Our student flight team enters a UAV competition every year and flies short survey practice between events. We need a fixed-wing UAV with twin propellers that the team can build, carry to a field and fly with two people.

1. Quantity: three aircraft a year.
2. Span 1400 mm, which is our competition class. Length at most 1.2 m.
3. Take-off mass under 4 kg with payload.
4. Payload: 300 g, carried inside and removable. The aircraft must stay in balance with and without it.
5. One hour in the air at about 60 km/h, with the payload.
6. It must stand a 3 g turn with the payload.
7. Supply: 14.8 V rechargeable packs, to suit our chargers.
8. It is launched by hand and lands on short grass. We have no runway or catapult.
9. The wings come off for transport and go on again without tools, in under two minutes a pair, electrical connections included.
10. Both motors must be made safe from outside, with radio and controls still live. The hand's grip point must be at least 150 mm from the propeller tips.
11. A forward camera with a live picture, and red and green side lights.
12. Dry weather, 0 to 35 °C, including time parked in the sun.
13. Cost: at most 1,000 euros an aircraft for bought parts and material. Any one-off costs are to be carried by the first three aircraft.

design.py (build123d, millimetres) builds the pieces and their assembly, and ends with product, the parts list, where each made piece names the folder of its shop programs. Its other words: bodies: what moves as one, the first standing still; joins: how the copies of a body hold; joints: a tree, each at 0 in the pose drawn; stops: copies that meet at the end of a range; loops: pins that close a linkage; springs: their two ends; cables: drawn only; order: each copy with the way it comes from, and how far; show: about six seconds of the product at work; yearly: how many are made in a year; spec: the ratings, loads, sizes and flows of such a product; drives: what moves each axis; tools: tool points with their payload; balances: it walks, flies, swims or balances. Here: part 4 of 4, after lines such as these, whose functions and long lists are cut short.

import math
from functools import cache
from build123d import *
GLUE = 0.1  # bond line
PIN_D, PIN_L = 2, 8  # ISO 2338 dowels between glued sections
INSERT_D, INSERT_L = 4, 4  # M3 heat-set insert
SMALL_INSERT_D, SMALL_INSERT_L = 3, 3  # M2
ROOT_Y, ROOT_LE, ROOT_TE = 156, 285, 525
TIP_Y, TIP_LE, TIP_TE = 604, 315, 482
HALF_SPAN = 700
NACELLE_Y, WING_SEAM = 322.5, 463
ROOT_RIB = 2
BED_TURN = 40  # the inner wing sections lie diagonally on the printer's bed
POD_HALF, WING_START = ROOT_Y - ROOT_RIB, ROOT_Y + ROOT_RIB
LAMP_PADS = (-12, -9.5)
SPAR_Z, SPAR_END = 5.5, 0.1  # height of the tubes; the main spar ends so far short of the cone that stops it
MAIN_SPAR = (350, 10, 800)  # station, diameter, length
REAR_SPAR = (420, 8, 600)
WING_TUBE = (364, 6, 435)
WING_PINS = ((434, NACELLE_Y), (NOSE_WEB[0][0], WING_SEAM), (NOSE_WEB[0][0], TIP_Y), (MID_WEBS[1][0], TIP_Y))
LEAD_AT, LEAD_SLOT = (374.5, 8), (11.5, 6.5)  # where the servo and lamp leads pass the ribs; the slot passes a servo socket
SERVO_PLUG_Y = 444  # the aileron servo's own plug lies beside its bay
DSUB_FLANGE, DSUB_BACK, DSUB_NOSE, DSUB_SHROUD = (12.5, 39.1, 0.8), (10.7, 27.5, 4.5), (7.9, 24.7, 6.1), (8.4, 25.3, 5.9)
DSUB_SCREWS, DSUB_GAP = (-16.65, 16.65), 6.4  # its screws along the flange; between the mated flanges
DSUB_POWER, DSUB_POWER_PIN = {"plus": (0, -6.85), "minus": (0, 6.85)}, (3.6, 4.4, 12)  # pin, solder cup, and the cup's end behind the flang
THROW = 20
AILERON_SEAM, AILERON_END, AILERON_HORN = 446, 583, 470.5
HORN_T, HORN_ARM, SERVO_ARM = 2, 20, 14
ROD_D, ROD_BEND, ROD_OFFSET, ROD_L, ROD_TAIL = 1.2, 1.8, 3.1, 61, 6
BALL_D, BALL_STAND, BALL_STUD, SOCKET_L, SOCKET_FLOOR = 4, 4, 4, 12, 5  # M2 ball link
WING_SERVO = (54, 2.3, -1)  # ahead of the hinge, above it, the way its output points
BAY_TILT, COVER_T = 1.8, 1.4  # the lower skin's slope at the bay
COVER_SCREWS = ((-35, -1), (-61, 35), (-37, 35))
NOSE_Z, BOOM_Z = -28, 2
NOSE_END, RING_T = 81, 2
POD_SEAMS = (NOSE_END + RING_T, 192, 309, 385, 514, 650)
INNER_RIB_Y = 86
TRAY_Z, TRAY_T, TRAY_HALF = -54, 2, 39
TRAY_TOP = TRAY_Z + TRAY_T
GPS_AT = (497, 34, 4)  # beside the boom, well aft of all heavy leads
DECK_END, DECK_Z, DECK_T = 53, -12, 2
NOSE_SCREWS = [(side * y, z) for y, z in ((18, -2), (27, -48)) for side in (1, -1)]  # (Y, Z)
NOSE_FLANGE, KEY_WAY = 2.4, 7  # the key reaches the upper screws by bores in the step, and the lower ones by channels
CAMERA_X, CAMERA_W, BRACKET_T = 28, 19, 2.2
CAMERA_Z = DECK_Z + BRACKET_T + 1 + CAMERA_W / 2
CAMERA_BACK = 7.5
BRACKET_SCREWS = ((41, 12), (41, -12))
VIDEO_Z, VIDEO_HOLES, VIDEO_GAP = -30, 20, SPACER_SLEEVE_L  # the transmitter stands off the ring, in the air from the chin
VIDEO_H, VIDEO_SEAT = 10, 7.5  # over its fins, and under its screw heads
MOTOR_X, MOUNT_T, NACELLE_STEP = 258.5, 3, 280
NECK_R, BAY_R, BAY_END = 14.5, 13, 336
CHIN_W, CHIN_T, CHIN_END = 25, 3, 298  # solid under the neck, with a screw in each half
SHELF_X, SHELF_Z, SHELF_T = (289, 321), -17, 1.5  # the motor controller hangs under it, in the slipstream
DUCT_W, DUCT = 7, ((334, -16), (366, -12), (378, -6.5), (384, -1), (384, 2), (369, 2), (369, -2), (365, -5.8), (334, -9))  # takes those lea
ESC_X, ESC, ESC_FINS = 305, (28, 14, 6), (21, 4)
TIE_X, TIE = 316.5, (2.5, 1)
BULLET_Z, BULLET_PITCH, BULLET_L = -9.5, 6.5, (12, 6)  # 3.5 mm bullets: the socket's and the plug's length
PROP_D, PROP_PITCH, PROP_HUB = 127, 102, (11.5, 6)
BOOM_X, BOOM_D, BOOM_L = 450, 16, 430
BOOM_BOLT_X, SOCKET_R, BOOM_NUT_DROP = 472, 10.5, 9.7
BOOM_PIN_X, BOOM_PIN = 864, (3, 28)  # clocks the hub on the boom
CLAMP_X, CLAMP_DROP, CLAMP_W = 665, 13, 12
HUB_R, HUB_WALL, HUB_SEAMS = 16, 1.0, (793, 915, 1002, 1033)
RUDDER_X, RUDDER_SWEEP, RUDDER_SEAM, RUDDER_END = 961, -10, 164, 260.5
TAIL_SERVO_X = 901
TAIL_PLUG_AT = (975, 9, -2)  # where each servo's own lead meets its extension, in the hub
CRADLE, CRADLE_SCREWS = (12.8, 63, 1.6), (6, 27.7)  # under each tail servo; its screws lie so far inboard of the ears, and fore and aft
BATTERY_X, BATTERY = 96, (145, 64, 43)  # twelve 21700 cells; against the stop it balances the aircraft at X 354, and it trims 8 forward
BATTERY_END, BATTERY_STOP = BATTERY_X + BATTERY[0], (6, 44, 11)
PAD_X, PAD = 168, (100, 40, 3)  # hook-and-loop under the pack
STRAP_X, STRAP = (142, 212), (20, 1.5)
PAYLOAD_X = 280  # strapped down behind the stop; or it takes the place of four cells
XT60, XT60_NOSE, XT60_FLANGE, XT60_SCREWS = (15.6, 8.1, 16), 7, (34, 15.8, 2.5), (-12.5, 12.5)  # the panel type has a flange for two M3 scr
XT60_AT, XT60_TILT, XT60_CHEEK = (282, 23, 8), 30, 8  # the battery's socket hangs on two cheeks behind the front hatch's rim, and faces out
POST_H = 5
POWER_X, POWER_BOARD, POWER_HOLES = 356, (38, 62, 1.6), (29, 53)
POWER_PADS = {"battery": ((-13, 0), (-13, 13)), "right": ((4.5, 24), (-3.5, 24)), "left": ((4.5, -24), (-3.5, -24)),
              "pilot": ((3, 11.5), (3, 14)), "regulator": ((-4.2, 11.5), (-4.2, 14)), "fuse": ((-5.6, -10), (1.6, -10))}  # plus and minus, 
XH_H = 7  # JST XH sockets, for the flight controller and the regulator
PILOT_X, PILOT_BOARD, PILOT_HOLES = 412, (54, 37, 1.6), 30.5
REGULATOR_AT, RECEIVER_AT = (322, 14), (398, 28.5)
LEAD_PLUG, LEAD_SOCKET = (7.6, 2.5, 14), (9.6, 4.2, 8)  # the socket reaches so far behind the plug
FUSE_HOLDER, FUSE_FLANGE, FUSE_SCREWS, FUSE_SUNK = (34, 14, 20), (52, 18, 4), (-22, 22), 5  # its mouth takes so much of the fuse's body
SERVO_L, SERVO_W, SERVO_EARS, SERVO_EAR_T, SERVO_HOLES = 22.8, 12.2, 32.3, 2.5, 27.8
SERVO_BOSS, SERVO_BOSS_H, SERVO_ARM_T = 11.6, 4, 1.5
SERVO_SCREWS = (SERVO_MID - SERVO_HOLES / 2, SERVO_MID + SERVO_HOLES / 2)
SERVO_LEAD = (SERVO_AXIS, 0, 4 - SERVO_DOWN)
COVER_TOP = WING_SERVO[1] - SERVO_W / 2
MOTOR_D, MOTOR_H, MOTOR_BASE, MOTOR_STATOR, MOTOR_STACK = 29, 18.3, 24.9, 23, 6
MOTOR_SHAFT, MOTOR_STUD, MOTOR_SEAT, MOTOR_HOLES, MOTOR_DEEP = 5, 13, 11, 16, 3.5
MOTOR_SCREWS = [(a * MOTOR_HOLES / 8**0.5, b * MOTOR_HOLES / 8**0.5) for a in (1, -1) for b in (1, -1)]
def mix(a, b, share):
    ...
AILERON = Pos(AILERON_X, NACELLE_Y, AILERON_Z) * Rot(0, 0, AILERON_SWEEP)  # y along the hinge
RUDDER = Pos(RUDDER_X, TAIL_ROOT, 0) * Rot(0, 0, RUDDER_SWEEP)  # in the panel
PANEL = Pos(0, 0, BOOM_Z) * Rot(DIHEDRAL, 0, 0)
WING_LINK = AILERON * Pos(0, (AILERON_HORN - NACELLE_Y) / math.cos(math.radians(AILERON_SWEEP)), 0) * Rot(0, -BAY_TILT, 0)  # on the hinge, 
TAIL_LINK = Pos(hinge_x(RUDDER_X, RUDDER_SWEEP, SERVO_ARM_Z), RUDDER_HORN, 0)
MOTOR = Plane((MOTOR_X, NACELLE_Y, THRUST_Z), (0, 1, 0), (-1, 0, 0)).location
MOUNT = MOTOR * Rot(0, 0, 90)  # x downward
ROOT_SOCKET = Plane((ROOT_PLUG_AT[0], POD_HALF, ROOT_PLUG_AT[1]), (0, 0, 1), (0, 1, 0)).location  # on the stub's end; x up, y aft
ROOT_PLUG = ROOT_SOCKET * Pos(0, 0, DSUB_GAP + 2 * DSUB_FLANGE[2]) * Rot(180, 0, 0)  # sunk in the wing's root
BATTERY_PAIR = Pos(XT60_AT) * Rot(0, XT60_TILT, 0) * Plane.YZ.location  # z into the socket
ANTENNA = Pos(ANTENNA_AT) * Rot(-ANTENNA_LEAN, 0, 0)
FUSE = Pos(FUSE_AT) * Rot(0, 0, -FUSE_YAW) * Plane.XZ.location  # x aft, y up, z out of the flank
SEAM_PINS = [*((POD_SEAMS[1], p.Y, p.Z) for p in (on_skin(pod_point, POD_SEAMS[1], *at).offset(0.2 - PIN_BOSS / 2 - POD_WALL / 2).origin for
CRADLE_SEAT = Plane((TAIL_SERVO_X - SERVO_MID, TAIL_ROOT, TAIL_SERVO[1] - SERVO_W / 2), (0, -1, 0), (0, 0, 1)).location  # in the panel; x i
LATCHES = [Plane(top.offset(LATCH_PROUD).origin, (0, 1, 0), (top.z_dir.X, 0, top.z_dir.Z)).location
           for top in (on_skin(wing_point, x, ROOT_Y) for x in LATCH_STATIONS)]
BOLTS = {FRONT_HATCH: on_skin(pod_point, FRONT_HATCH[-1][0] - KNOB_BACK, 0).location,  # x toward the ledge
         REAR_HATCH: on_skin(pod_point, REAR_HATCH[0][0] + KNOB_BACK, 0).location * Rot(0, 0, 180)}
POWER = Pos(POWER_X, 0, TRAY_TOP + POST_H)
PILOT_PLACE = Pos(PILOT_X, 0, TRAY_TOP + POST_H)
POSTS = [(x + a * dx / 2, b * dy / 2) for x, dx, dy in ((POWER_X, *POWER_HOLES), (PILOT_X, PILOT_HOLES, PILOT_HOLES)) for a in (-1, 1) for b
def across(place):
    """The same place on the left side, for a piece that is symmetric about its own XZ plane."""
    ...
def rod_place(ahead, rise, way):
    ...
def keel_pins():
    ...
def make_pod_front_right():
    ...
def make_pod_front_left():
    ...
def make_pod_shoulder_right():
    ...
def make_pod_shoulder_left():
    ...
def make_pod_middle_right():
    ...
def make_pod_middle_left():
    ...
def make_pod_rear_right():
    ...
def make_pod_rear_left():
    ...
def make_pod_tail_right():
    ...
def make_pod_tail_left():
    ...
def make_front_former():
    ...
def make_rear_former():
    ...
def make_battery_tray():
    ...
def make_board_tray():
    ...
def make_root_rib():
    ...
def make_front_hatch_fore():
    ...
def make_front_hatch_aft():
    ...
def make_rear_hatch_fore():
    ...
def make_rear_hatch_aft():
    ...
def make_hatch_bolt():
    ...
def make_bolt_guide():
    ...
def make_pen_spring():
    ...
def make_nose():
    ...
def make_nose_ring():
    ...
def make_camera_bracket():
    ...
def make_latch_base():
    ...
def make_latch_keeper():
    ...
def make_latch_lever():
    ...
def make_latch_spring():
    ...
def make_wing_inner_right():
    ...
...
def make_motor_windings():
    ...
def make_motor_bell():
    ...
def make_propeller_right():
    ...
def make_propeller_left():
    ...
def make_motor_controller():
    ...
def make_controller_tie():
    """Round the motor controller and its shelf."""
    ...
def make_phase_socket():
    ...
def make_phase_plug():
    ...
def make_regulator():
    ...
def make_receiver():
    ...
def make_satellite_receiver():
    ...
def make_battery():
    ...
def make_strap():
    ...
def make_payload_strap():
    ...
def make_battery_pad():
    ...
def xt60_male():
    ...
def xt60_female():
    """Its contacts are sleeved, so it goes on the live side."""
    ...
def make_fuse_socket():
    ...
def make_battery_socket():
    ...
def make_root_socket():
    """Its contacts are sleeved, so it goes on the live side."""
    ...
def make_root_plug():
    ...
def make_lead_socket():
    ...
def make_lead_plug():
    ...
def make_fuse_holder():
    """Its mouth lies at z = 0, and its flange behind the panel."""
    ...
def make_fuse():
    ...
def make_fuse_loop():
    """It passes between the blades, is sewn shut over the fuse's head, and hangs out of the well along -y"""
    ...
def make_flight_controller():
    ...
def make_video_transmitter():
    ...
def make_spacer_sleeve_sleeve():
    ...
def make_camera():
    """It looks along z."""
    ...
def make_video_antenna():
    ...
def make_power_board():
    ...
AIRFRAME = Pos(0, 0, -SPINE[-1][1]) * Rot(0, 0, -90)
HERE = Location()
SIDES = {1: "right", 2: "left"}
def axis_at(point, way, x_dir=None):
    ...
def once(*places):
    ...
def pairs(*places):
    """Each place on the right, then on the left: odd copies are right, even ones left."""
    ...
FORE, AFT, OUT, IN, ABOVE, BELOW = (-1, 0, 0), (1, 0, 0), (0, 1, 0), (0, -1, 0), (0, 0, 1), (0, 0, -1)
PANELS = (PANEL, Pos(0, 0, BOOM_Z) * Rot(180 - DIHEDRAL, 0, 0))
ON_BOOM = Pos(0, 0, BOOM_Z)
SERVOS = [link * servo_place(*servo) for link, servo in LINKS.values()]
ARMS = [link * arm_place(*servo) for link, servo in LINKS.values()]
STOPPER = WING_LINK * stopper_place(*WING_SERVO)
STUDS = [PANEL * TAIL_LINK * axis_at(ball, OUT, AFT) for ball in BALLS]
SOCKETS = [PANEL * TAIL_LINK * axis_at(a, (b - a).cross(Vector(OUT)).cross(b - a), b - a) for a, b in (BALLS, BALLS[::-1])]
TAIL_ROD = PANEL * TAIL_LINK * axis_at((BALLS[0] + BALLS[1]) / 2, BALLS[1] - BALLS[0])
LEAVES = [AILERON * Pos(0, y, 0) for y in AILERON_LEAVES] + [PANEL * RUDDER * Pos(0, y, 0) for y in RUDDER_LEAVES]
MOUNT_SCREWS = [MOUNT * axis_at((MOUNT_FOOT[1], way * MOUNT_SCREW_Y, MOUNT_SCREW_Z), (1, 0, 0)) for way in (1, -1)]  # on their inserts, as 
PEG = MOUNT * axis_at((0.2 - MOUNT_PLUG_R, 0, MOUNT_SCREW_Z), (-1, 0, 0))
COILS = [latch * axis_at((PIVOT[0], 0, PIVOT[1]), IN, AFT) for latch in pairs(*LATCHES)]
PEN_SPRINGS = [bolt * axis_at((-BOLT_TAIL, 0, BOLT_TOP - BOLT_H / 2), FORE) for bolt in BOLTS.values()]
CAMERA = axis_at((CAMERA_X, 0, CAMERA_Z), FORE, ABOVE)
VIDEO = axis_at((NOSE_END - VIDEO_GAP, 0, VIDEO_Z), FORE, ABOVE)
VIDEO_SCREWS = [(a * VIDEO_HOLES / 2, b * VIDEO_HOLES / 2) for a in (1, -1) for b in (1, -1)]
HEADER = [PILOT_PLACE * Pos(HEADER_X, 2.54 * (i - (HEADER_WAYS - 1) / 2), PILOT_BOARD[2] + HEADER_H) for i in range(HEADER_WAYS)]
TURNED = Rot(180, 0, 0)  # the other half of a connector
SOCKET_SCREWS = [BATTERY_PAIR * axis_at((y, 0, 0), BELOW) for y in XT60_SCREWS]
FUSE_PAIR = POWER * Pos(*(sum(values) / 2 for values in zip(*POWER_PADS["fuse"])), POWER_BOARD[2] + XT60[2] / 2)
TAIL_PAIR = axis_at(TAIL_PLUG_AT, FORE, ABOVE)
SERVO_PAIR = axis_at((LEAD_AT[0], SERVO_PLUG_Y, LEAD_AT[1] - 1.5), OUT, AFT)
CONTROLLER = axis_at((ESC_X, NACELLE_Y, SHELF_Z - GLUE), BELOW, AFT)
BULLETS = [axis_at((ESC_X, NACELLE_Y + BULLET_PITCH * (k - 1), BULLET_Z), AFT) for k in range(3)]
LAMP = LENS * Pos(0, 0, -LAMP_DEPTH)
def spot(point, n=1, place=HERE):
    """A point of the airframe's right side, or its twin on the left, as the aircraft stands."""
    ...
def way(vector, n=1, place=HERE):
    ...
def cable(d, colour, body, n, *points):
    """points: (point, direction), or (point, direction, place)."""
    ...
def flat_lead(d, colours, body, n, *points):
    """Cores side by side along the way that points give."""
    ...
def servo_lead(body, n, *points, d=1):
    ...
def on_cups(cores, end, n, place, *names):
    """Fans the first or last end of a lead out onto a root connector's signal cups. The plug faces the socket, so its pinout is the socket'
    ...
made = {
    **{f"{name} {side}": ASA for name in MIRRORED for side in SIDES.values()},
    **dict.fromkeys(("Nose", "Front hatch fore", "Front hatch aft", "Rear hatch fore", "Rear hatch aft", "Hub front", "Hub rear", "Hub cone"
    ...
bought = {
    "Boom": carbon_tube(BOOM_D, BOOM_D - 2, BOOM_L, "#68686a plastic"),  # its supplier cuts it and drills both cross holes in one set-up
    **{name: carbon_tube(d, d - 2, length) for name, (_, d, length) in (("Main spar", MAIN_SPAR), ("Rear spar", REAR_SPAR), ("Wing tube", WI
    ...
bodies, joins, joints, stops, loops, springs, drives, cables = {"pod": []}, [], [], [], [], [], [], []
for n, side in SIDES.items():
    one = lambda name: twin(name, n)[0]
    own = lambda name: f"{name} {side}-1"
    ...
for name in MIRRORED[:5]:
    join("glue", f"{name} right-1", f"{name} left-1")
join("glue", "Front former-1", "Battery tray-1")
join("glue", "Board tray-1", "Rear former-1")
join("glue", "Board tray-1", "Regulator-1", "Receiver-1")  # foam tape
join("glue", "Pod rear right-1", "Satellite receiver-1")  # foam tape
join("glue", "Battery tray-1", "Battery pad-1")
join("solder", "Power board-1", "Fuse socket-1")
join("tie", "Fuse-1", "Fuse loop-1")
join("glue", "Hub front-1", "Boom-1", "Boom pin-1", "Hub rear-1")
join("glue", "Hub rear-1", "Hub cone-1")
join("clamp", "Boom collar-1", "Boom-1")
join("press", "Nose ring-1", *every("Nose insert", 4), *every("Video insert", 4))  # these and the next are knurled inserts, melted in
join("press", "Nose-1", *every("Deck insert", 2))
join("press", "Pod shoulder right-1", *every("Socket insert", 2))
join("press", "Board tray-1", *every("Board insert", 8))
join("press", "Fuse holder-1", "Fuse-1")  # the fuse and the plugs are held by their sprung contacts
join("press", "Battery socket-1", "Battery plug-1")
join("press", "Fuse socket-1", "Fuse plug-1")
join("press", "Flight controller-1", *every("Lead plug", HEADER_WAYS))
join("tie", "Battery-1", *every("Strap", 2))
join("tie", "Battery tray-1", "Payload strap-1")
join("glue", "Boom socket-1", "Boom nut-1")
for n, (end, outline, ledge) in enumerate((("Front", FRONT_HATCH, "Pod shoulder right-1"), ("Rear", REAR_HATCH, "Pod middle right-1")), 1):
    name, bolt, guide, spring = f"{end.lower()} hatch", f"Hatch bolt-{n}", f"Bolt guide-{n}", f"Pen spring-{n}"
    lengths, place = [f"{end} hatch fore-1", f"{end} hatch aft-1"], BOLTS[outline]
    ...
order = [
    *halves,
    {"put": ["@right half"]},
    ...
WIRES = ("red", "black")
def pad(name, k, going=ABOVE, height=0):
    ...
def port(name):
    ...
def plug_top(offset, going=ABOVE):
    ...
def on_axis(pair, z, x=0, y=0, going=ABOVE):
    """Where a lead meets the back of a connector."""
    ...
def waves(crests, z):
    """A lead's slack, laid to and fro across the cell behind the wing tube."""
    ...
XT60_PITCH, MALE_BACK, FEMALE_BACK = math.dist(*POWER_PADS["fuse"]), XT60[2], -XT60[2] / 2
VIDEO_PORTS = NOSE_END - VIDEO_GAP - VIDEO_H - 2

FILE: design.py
for k, colour in enumerate(WIRES):
    pole, close = XT60_PITCH * (k - 0.5), 4.2 * (k - 0.5)
    cables += [cable(4, colour, "pod", 1, ((BATTERY_END - 10, BATTERY[1] / 2, -24 + close), (-0.8, 1, 0)), ((212, 43, -23 + close), (-1, 0, 0.3)), ((196 + close, 36 + 1.5 * close, -3), (0, -0.3, 1)),
                     ((214, 26 + close, 17), (1, -0.3, 0.2)), ((254, XT60_AT[1] + pole, 18), AFT), on_axis(BATTERY_PAIR, FEMALE_BACK, pole)),
               cable(4, colour, "pod", 1, on_axis(BATTERY_PAIR, MALE_BACK, pole), ((334, 14 + 2 * close, -14), (1, -0.4, -0.8)), pad("battery", k, BELOW)),
               cable(4, "red", "pod", 1, ((FUSE_HOLDER[0] / 2, -pole, 6 - FUSE_HOLDER[2]), AFT, FUSE), ((POD_SEAMS[2], -44, -19 - pole), (1, 0.4, 0.4)), ((337 + close, -23 - close, 1), (1, 0.7, -0.1)),
                     on_axis(FUSE_PAIR, MALE_BACK, pole, going=BELOW)),
               cable(1.5, colour, "pod", 1, pad("pilot", k, height=XH_H), ((374, POWER_PADS["pilot"][k][1], -29), AFT), ((PILOT_X - 23.5, POWER_PADS["pilot"][k][1], TRAY_TOP + POST_H + PILOT_BOARD[2]), BELOW)),
               cable(1.5, colour, "pod", 1, pad("regulator", k, height=XH_H), ((339, 20 + 1.6 * k, -29), (-1, 0.4, 0)), ((326, 22 + 2.5 * k, TRAY_TOP + 7), BELOW)),
               *servo_lead("pod", k + 1, ((REGULATOR_AT[0] - 3, 2, TRAY_TOP + 7), ABOVE), ((340, 2, -22), AFT), ((419, 2, -15), AFT), plug_top(0, BELOW), d=1.3)]
cables += [
    cable(2.4, "black", "pod", 1, ((GPS_AT[0] - 11, GPS_AT[1], GPS_AT[2] + 2.5), FORE), ((450, 30, -6), (-1, -0.3, -0.4)), ((414, 6, -20), (-0.7, -0.7, -0.3)), port("satellite")),
    cable(1.8, "black", "pod", 1, ((RECEIVER_AT[0] + 6, RECEIVER_AT[1], TRAY_TOP + 3.5), ABOVE), ((411, 17, -30), (0.4, -1, 0)), port("radio")),
    cable(2.4, "black", "pod", 1, ((NOSE_END - VIDEO_GAP - VIDEO_SEAT + 2, 14.5, VIDEO_Z + 4), OUT), ((NOSE_END + 2, 37, VIDEO_Z + 4), (1, 0.6, 0)), ((116, 46, VIDEO_Z), (1, 0.15, 0)), ((POD_SEAMS[1], 54, VIDEO_Z), AFT),
          ((POD_SEAMS[2], 56, VIDEO_Z), AFT), ((389, 22, -26), (1, -1, 0)), port("video")),
    cable(1.4, "black", "pod", 1, ((CAMERA_X + CAMERA_BACK, 0, CAMERA_Z), AFT), ((BRACKET_SCREWS[0][0] + 1, 0, DECK_Z + 4), BELOW), ((BRACKET_SCREWS[0][0] + 1, 0, DECK_Z - 4), BELOW),
          ((32, 0, -23), FORE), ((20, 0, -31), BELOW), ((32, 0, -40), AFT), ((VIDEO_PORTS, 0, VIDEO_Z), AFT)),
]
for n, side in SIDES.items():
    wing, esc_z, esc_back, esc_front = f"{side} wing", SHELF_Z - ESC[2] / 2, ESC_X + ESC[0] / 2, ESC_X - ESC[0] / 2
    duct_y, (tail_x, tail_y, tail_z) = NACELLE_Y - DUCT_W / 2, TAIL_PLUG_AT
    for k, colour in enumerate(WIRES):
        close, (_, cup) = 2.8 * (0.5 - k), DSUB_POWER[("plus", "minus")[k]]
        cables += [cable(2.6, colour, "pod", n, pad("right", k), ((346 + close, 36, -25 + close), (-1, 0.6, 0.5)), ((333, 53, -17 + close), (0, 1, 0.3)), ((349, 67, -11 + close), (1, 0.3, 0.2)),
                         ((371 - close, INNER_RIB_Y, -4), (0.4, 1, 0.1)), on_axis(ROOT_SOCKET, -DSUB_POWER_PIN[2], y=cup)),
                   cable(2.6, colour, wing, n, on_axis(ROOT_PLUG, -DSUB_POWER_PIN[2], y=-cup, going=BELOW), *waves(4, -close),
                         ((376 - close / 2, duct_y - 2 - close, -2), (-1, 0.7, -0.6)), ((362, duct_y - close, -10.4), (-1, 0, -0.15)),
                         ((BAY_END, duct_y - close, -13.8), (-1, 0.1, -0.2)), ((esc_back, NACELLE_Y - 1.6 * close, esc_z), FORE)),
                   *on_cups([cable(1, colour, wing, n, on_axis(ROOT_PLUG, 0, going=BELOW), *waves(6, 13 + 1.2 * k), ((LEAD_AT[0] + 2 + 1.2 * k, NACELLE_Y, LEAD_AT[1] + 1), OUT),
                                   ((LEAD_AT[0] - 1 + 1.2 * k, SERVO_PLUG_Y - 12, 11), OUT), ((369.5 + 1.2 * k, 485, 11.8), OUT), ((LEAD_AT[0] - 0.6 + 1.2 * k, TIP_Y, LEAD_AT[1]), OUT),
                                   ((LAMP_PADS[k], 0, -17), ABOVE, LAMP), ((LAMP_PADS[k], 0, 0), ABOVE, LAMP))], 0, n, ROOT_PLUG, ("5 V", "ground")[k])]
    throttle, throttle_cups, servo_cups = (1, ("black", "white")), ("throttle ground", "throttle"), ("ground", "5 V", "aileron")
    cables += [*on_cups(flat_lead(*throttle, "pod", n, plug_top(2), ((416, 24, -10), (-1, 0.5, 0.1)), ((384, 34, -3), (-1, 0.3, 0.2)), ((372, 50, 2), OUT), ((388, 64, 3), (1, 0.4, 0)), ((400, INNER_RIB_Y, 3), OUT),
                                  on_axis(ROOT_SOCKET, 0)), -1, n, ROOT_SOCKET, *throttle_cups),
               *on_cups(flat_lead(*throttle, wing, n, on_axis(ROOT_PLUG, 0, going=BELOW), *waves(4, 5),
                                  ((372, duct_y - 2, -2), (-1, 0.5, -1)), ((362, duct_y, -7.9), (-1, 0, -0.15)), ((BAY_END, duct_y, -10.8), (-1, 0.1, -0.2)), ((esc_back, NACELLE_Y, esc_z + 1), FORE)), 0, n, ROOT_PLUG, *throttle_cups),
               *on_cups(servo_lead("pod", n, plug_top(3), ((418, 32, -16), (-1, 0.7, 0)), ((392, 40, -10), (-1, 0.3, 0.2)), ((380, 52, -5), OUT), ((392, 64, -3), (1, 0.6, 0)), ((403, INNER_RIB_Y, -2), OUT),
                                   on_axis(ROOT_SOCKET, 0)), -1, n, ROOT_SOCKET, *servo_cups),
               *on_cups(servo_lead(wing, n, on_axis(ROOT_PLUG, 0, going=BELOW), *waves(6, 9),
                                   ((LEAD_AT[0] - 1.5, NACELLE_Y - 4, LEAD_AT[1]), OUT), on_axis(SERVO_PAIR, -LEAD_SOCKET[2])), 0, n, ROOT_PLUG, *servo_cups),
               *servo_lead(wing, n, on_axis(SERVO_PAIR, LEAD_PLUG[2]), ((-68, 18, 6.5), (0.1, 1, -0.3), WING_LINK), (SERVO_LEAD, FORE, SERVOS[0])),
               *servo_lead("pod", n, plug_top(1), ((BOOM_X - 4, 4, BOOM_Z), AFT), ((BOOM_BOLT_X, 4, BOOM_Z), AFT), ((BOOM_PIN_X, 4, BOOM_Z), AFT), ((BOOM_X + BOOM_L + 1, 4, BOOM_Z + 1), AFT),
                           ((tail_x - 45, 2, tail_z - 4), AFT), ((tail_x + 12, 0.6, tail_z), AFT), ((tail_x + 16.2, 4.8, tail_z), OUT), ((tail_x + 12, tail_y, tail_z), FORE), on_axis(TAIL_PAIR, -LEAD_SOCKET[2])),
               *servo_lead("pod", n, on_axis(TAIL_PAIR, LEAD_PLUG[2]), ((tail_x - 52, tail_y + 2, tail_z + 3), FORE), ((tail_x - 57, 6, tail_z + 4), IN), ((tail_x - 52, 1, tail_z + 5), AFT),
                           ((tail_x + 16, 0.8, tail_z + 9), AFT), ((tail_x + 20.5, 5.3, tail_z + 9), OUT), ((tail_x + 16, 9.8, tail_z + 9), FORE), ((TAIL_SERVO_X, 9, 1), FORE, PANEL),
                           ((TAIL_SERVO_X - 11, 16, 1), OUT, PANEL), (SERVO_LEAD, FORE, SERVOS[1])),
               cable(1.2, "grey", "pod", n, ((0, 0, -7), BELOW, ANTENNA), ((44, 24, -24), (-1, -0.3, -0.2)), ((26, 14, -29), (-0.2, -0.5, -0.8)), ((38, 10, -38), AFT), ((VIDEO_PORTS, VIDEO_HOLES / 2, VIDEO_Z), AFT))]
    for k, bullet in enumerate(BULLETS):
        y, turn = bullet.position.Y, (BULLET_Z - esc_z) / 2
        cables += [cable(1.6, "black", wing, n, ((esc_front, mix(NACELLE_Y, y, 0.8), esc_z), FORE), ((esc_front - turn, mix(NACELLE_Y, y, 0.9), esc_z + turn), ABOVE), ((esc_front, y, BULLET_Z), AFT), on_axis(bullet, -BULLET_L[0])),
                   cable(1.6, "black", wing, n, on_axis(bullet, BULLET_L[1]), ((ESC_X + BULLET_L[1] + turn, y, BULLET_Z + turn), ABOVE), ((ESC_X + BULLET_L[1], y, BULLET_Z + 2 * turn), FORE),
                         ((ESC_X - 8, y, BULLET_Z + 2 * turn), FORE), ((-9.4, 1.8 * (1 - k), -9), ABOVE, MOTOR), ((-9.4, 1.8 * (1 - k), MOTOR_DEEP + 0.4), ABOVE, MOTOR))]


def flying(turns, roll, pitch, yaw):
    return {"move": {"right propeller": 360 * turns, "left propeller": -360 * turns, "right aileron": -roll, "left aileron": roll,
                     "right ruddervator": yaw - pitch, "left ruddervator": -yaw - pitch}, "seconds": 1, "steady": True}


if __name__ == "__main__":
    insert, pin, root_rib = heat_insert(3, INSERT_D, INSERT_L), dowel(PIN_D, PIN_L), make_root_rib()
    m3x5, m3x6, tapper, lock_nut = button_screw(5), button_screw(6), tapping_screw(8), nut(3, 5.5, 2.4, 1.6)

    def copies(piece, places):
        return [place * piece for place in places]

    assembly = Compound(children=[
        AIRFRAME * make_pod_middle_right(),  # Pod middle right-1
        AIRFRAME * make_pod_middle_left(),  # Pod middle left-1
        AIRFRAME * make_pod_front_right(),  # Pod front right-1
        AIRFRAME * make_pod_front_left(),  # Pod front left-1
        AIRFRAME * make_pod_shoulder_right(),  # Pod shoulder right-1
        AIRFRAME * make_pod_shoulder_left(),  # Pod shoulder left-1
        AIRFRAME * make_pod_rear_right(),  # Pod rear right-1
        AIRFRAME * make_pod_rear_left(),  # Pod rear left-1
        AIRFRAME * make_pod_tail_right(),  # Pod tail right-1
        AIRFRAME * make_pod_tail_left(),  # Pod tail left-1
        *copies(pin, pairs(*[axis_at((x - PIN_L / 2, y, z), AFT) for x, y, z in SEAM_PINS])),  # Seam pin
        *copies(pin, once(*[axis_at(p - Vector(0, PIN_L / 2, 0), OUT) for p in keel_pins()])),  # Keel pin
        AIRFRAME * make_front_former(),  # Front former-1
        AIRFRAME * make_rear_former(),  # Rear former-1
        AIRFRAME * make_battery_tray(),  # Battery tray-1
        AIRFRAME * make_board_tray(),  # Board tray-1
        *copies(root_rib, once(*[Pos(0, y, 0) for y in (0, -ROOT_Y - POD_HALF, ROOT_RIB, -2 * ROOT_Y)])),  # Root rib
        AIRFRAME * make_front_hatch_fore(),  # Front hatch fore-1
        AIRFRAME * make_front_hatch_aft(),  # Front hatch aft-1
        AIRFRAME * make_rear_hatch_fore(),  # Rear hatch fore-1
        AIRFRAME * make_rear_hatch_aft(),  # Rear hatch aft-1
        *copies(make_hatch_bolt(), once(*BOLTS.values())),  # Hatch bolt
        *copies(make_bolt_guide(), once(*BOLTS.values())),  # Bolt guide
        *copies(make_pen_spring(), once(*PEN_SPRINGS)),  # Pen spring
        AIRFRAME * make_nose(),  # Nose-1
        AIRFRAME * make_nose_ring(),  # Nose ring-1
        *copies(insert, once(*[axis_at((NOSE_END, y, z), FORE) for y, z in NOSE_SCREWS])),  # Nose insert
        *copies(m3x6, once(*[axis_at((NOSE_END - NOSE_FLANGE, y, z), FORE) for y, z in NOSE_SCREWS])),  # Nose screw
        AIRFRAME * make_camera_bracket(),  # Camera bracket-1
        *copies(insert, once(*[Pos(x, y, DECK_Z) for x, y in BRACKET_SCREWS])),  # Deck insert
        *copies(m3x6, once(*[Pos(x, y, DECK_Z + BRACKET_T) for x, y in BRACKET_SCREWS])),  # Bracket screw
        AIRFRAME * CAMERA * make_camera(),  # Camera-1
        *copies(pan_screw(5), pairs(axis_at((CAMERA_X, CAMERA_W / 2 + GLUE + BRACKET_T, CAMERA_Z), OUT))),  # Camera screw
        AIRFRAME * VIDEO * make_video_transmitter(),  # Video transmitter-1
        *copies(heat_insert(2, SMALL_INSERT_D, SMALL_INSERT_L), once(*[VIDEO * Pos(x, y, -VIDEO_GAP) for x, y in VIDEO_SCREWS])),  # Video insert
        *copies(make_spacer_sleeve_sleeve(), once(*[VIDEO * Pos(x, y, -VIDEO_GAP) for x, y in VIDEO_SCREWS])),  # Video spacer
        *copies(pan_screw(16), once(*[VIDEO * Pos(x, y, VIDEO_SEAT) for x, y in VIDEO_SCREWS])),  # Video screw
        *copies(make_video_antenna(), pairs(ANTENNA)),  # Video antenna
        AIRFRAME * axis_at((MAIN_SPAR[0], -MAIN_SPAR[2] / 2, SPAR_Z), OUT) * make_main_spar(),  # Main spar-1
        AIRFRAME * axis_at((REAR_SPAR[0], -REAR_SPAR[2] / 2, SPAR_Z), OUT) * make_rear_spar(),  # Rear spar-1
        AIRFRAME * Rot(0, -BED_TURN, 0) * make_wing_inner_right(),  # Wing inner right-1
        AIRFRAME * Rot(0, -BED_TURN, 0) * make_wing_inner_left(),  # Wing inner left-1
        AIRFRAME * make_wing_middle_right(),  # Wing middle right-1
        AIRFRAME * make_wing_middle_left(),  # Wing middle left-1
        AIRFRAME * make_wing_outer_right(),  # Wing outer right-1
        AIRFRAME * make_wing_outer_left(),  # Wing outer left-1
        AIRFRAME * make_wingtip_right(),  # Wingtip right-1
        AIRFRAME * make_wingtip_left(),  # Wingtip left-1
        AIRFRAME * make_lens_right(),  # Lens right-1
        AIRFRAME * make_lens_left(),  # Lens left-1
        AIRFRAME * LAMP * make_green_lamp_board(),  # Green lamp board-1
        AIRFRAME * across(LAMP) * make_red_lamp_board(),  # Red lamp board-1
        *copies(make_wing_tube(), pairs(axis_at((WING_TUBE[0], WING_START, SPAR_Z), OUT))),  # Wing tube
        *copies(pin, pairs(*[axis_at((x, y - PIN_L / 2, SPAR_Z), OUT) for x, y in WING_PINS])),  # Wing pin
        *copies(make_latch_base(), pairs(*LATCHES)),  # Latch base
        *copies(make_latch_keeper(), pairs(*LATCHES)),  # Latch keeper
        *copies(make_latch_lever(), pairs(*LATCHES)),  # Latch lever
        *copies(make_latch_spring(), COILS),  # Latch spring
        *copies(dowel(PIN_D, 18), [coil * Pos(0, 0, -9) for coil in COILS]),  # Latch pin
        AIRFRAME * make_aileron_inner_right(),  # Aileron inner right-1
        AIRFRAME * make_aileron_inner_left(),  # Aileron inner left-1
        AIRFRAME * make_aileron_outer_right(),  # Aileron outer right-1
        AIRFRAME * make_aileron_outer_left(),  # Aileron outer left-1
        *copies(pin, pairs(*[frame * axis_at(surface_pin(hinge, y) - Vector(0, PIN_L / 2, 0), OUT) for frame, hinge, y in ((HERE, AILERON, AILERON_SEAM), (PANEL, RUDDER, RUDDER_SEAM))])),  # Surface pin
        *copies(hinge_leaf(-1), pairs(*LEAVES)),  # Fixed leaf
        *copies(hinge_leaf(1), pairs(*LEAVES)),  # Moving leaf
        AIRFRAME * WING_LINK * make_servo_cover_right(),  # Servo cover right-1
        AIRFRAME * across(WING_LINK) * make_servo_cover_left(),  # Servo cover left-1
        *copies(tapper, pairs(*[WING_LINK * axis_at((x, y, COVER_TOP - COVER_T), BELOW) for x, y in COVER_SCREWS])),  # Cover screw
        *copies(make_servo_case(), pairs(*SERVOS)),  # Servo case
        *copies(make_servo_output(), pairs(*ARMS)),  # Servo output
        *copies(make_servo_arm(), pairs(*ARMS)),  # Servo arm
        *copies(tapper, pairs(*[servo * Pos(x, 0, SERVO_EAR_T) for servo in SERVOS for x in SERVO_SCREWS])),  # Servo screw
        *copies(make_servo_cradle(), pairs(PANEL * CRADLE_SEAT)),  # Servo cradle
        *copies(tapper, pairs(*[PANEL * CRADLE_SEAT * axis_at((x, y, -CRADLE[2]), BELOW) for x, y in cradle_screws()])),  # Cradle screw
        *copies(make_aileron_horn(), pairs(WING_LINK)),  # Aileron horn
        *copies(make_pushrod(), pairs(WING_LINK * rod_place(*WING_SERVO))),  # Pushrod
        *copies(make_rod_connector(), pairs(STOPPER)),  # Rod connector
        *copies(make_set_screw(), pairs(STOPPER * axis_at((0, 0, -3 - ROD_D / 2), BELOW))),  # Set screw
        *copies(make_tail_horn(), pairs(PANEL * TAIL_LINK)),  # Tail horn
        *copies(make_tail_rod(), pairs(TAIL_ROD)),  # Tail rod
        *copies(make_link_ball(), pairs(*STUDS)),  # Link ball
        *copies(make_link_socket(), pairs(*SOCKETS)),  # Link socket
        *copies(nut(2, 4, 1.6), pairs(STOPPER * Pos(0, 0, ROD_OFFSET + SERVO_ARM_T + 0.1), *[stud * Pos(0, 0, BALL_STAND + t) for stud, t in zip(STUDS, (SERVO_ARM_T, HORN_T))])),  # Link nut
        *copies(make_motor_mount(), pairs(MOUNT)),  # Motor mount
        *copies(insert, pairs(*MOUNT_SCREWS, PEG)),  # Mount insert
        *copies(make_mount_screw(), pairs(*[place * Pos(0, 0, CHIN_T) for place in MOUNT_SCREWS])),  # Mount screw
        *copies(make_mount_peg(), pairs(PEG)),  # Mount peg
        *copies(make_motor_base(), pairs(MOTOR)),  # Motor base
        *copies(make_motor_windings(), pairs(MOTOR)),  # Motor windings
        *copies(make_motor_bell(), pairs(MOTOR)),  # Motor bell
        *copies(make_motor_screw(), pairs(*[MOTOR * axis_at((x, y, -MOUNT_T), BELOW) for x, y in MOTOR_SCREWS])),  # Motor screw

        AIRFRAME * MOTOR * Pos(0, 0, MOTOR_H) * make_propeller_right(),  # Propeller right-1
        AIRFRAME * across(MOTOR) * Pos(0, 0, MOTOR_H) * make_propeller_left(),  # Propeller left-1
        *copies(make_propeller_nut(), pairs(MOTOR * Pos(0, 0, MOTOR_H + PROP_HUB[1]))),  # Propeller nut
        *copies(make_motor_controller(), pairs(CONTROLLER)),  # Motor controller
        *copies(make_controller_tie(), pairs(CONTROLLER * Pos(TIE_X - ESC_X, 0))),  # Controller tie
        *copies(make_phase_socket(), pairs(*BULLETS)),  # Phase socket
        *copies(make_phase_plug(), pairs(*BULLETS)),  # Phase plug
        *copies(make_root_socket(), pairs(ROOT_SOCKET)),  # Root socket
        *copies(make_root_plug(), pairs(ROOT_PLUG)),  # Root plug
        *copies(tapper, pairs(*[place * Pos(0, y, DSUB_FLANGE[2]) for place in (ROOT_SOCKET, ROOT_PLUG) for y in DSUB_SCREWS])),  # Root screw
        AIRFRAME * ON_BOOM * make_boom_socket(),  # Boom socket-1
        AIRFRAME * ON_BOOM * make_boom_collar(),  # Boom collar-1
        AIRFRAME * axis_at((BOOM_X, 0, BOOM_Z), AFT, ABOVE) * make_boom(),  # Boom-1
        AIRFRAME * Pos(BOOM_BOLT_X, 0, BOOM_Z + SOCKET_R) * cap_screw(25),  # Boom bolt-1
        AIRFRAME * axis_at((BOOM_BOLT_X, 0, BOOM_Z - BOOM_NUT_DROP), BELOW, AFT) * lock_nut,  # Boom nut-1
        AIRFRAME * axis_at((CLAMP_X, CLAMP_W / 2, BOOM_Z - CLAMP_DROP), OUT) * cap_screw(16),  # Clamp screw-1
        AIRFRAME * axis_at((CLAMP_X, 2.5 - CLAMP_W / 2, BOOM_Z - CLAMP_DROP), IN, AFT) * lock_nut,  # Clamp nut-1
        AIRFRAME * Pos(BOOM_PIN_X, 0, BOOM_Z - HUB_R + GLUE) * dowel(*BOOM_PIN),  # Boom pin-1
        AIRFRAME * ON_BOOM * make_hub_front(),  # Hub front-1
        AIRFRAME * ON_BOOM * make_hub_rear(),  # Hub rear-1
        AIRFRAME * ON_BOOM * make_hub_cone(),  # Hub cone-1
        *copies(make_tail_inner(), once(*PANELS)),  # Tail inner
        *copies(make_tail_outer(), once(*PANELS)),  # Tail outer
        *copies(make_tail_tip(), once(*PANELS)),  # Tail tip
        *copies(make_ruddervator_inner(), once(*PANELS)),  # Ruddervator inner
        *copies(make_ruddervator_outer(), once(*PANELS)),  # Ruddervator outer
        *copies(make_front_tail_tube(), pairs(PANEL * tail_tube_places()[0])),  # Front tail tube
        *copies(make_rear_tail_tube(), pairs(PANEL * tail_tube_places()[1])),  # Rear tail tube
        AIRFRAME * Pos(PAD_X, 0, TRAY_TOP) * make_battery_pad(),  # Battery pad-1
        AIRFRAME * Pos(BATTERY_X, 0, TRAY_TOP + PAD[2]) * make_battery(),  # Battery-1
        *copies(make_strap(), once(*[Pos(x, 0, TRAY_Z) for x in STRAP_X])),  # Strap
        AIRFRAME * Pos(PAYLOAD_X, 0, TRAY_Z) * make_payload_strap(),  # Payload strap-1
        AIRFRAME * BATTERY_PAIR * TURNED * make_battery_socket(),  # Battery socket-1
        *copies(insert, once(*[place * Pos(0, 0, -XT60_FLANGE[2]) for place in SOCKET_SCREWS])),  # Socket insert
        *copies(m3x6, once(*SOCKET_SCREWS)),  # Socket screw
        AIRFRAME * BATTERY_PAIR * xt60_female(),  # Battery plug-1
        AIRFRAME * FUSE_PAIR * make_fuse_socket(),  # Fuse socket-1
        AIRFRAME * FUSE_PAIR * TURNED * xt60_male(),  # Fuse plug-1
        AIRFRAME * FUSE * make_fuse_holder(),  # Fuse holder-1
        AIRFRAME * FUSE * Pos(0, 0, -FUSE_SUNK) * make_fuse(),  # Fuse-1
        AIRFRAME * FUSE * Pos(0, 0, -FUSE_SUNK) * make_fuse_loop(),  # Fuse loop-1
        *copies(m3x6, once(*[FUSE * Pos(x, 0) for x in FUSE_SCREWS])),  # Holder screw
        AIRFRAME * POWER * make_power_board(),  # Power board-1
        AIRFRAME * PILOT_PLACE * make_flight_controller(),  # Flight controller-1
        *copies(insert, once(*[Pos(x, y, TRAY_TOP + POST_H) for x, y in POSTS])),  # Board insert
        *copies(m3x5, once(*[Pos(x, y, TRAY_TOP + POST_H + POWER_BOARD[2]) for x, y in POSTS])),  # Board screw
        *copies(make_lead_plug(), once(*HEADER) + pairs(SERVO_PAIR, TAIL_PAIR)),  # Lead plug
        *copies(make_lead_socket(), pairs(SERVO_PAIR, TAIL_PAIR)),  # Lead socket
        AIRFRAME * Pos(*REGULATOR_AT, TRAY_TOP) * make_regulator(),  # Regulator-1
        AIRFRAME * Pos(*RECEIVER_AT, TRAY_TOP) * make_receiver(),  # Receiver-1
        AIRFRAME * Pos(GPS_AT) * make_satellite_receiver(),  # Satellite receiver-1
    ])

product = {
    "name": "Twin-motor V-tail UAV, 1400 mm span",
    "yearly": 3,
    "pieces": {**{name: {"folder": name.lower().replace(" ", "_"), **how} for name, how in made.items()}, **bought},
    "bodies": bodies,
    "joins": joins,
    "joints": joints,
    "stops": stops,
    "loops": loops,
    "springs": springs,
    "drives": drives,
    "cables": cables,
    "order": order,
    "tools": [{"on": "Battery tray-1", "at": spot((PAYLOAD_X, 0, TRAY_TOP)), "payload_kg": 0.3}],
    "balances": True,
    "show": [flying(2, THROW, 0, 0), flying(5, -THROW, 0, 0), flying(8, 0, THROW, 0), flying(11, 0, -THROW, 0), flying(14, 0, 0, THROW), flying(17, 0, 0, -THROW), flying(19, 0, 0, 0)],
    "spec": {"size": [2 * HALF_SPAN, 1036, None], "volts": 14.8,
             "loads": [{"on": f"Motor base-{n}", "newtons": 9, "way": way(FORE)} for n in SIDES]  # full thrust
             + [{"on": f"Wing tube-{n}", "newtons": 36, "way": [0, 0, 1], "at": spot((WING_TUBE[0], 400, SPAR_Z), n)} for n in SIDES]  # each panel's lift in a 3 g turn with payload
             + [{"on": "Battery socket-1", "newtons": 40, "way": way(BELOW, 1, BATTERY_PAIR)}, {"on": "Fuse holder-1", "newtons": 40, "way": way(ABOVE, 1, FUSE)}],  # a hand pulls plug and fuse
             "grams": 2850},
}
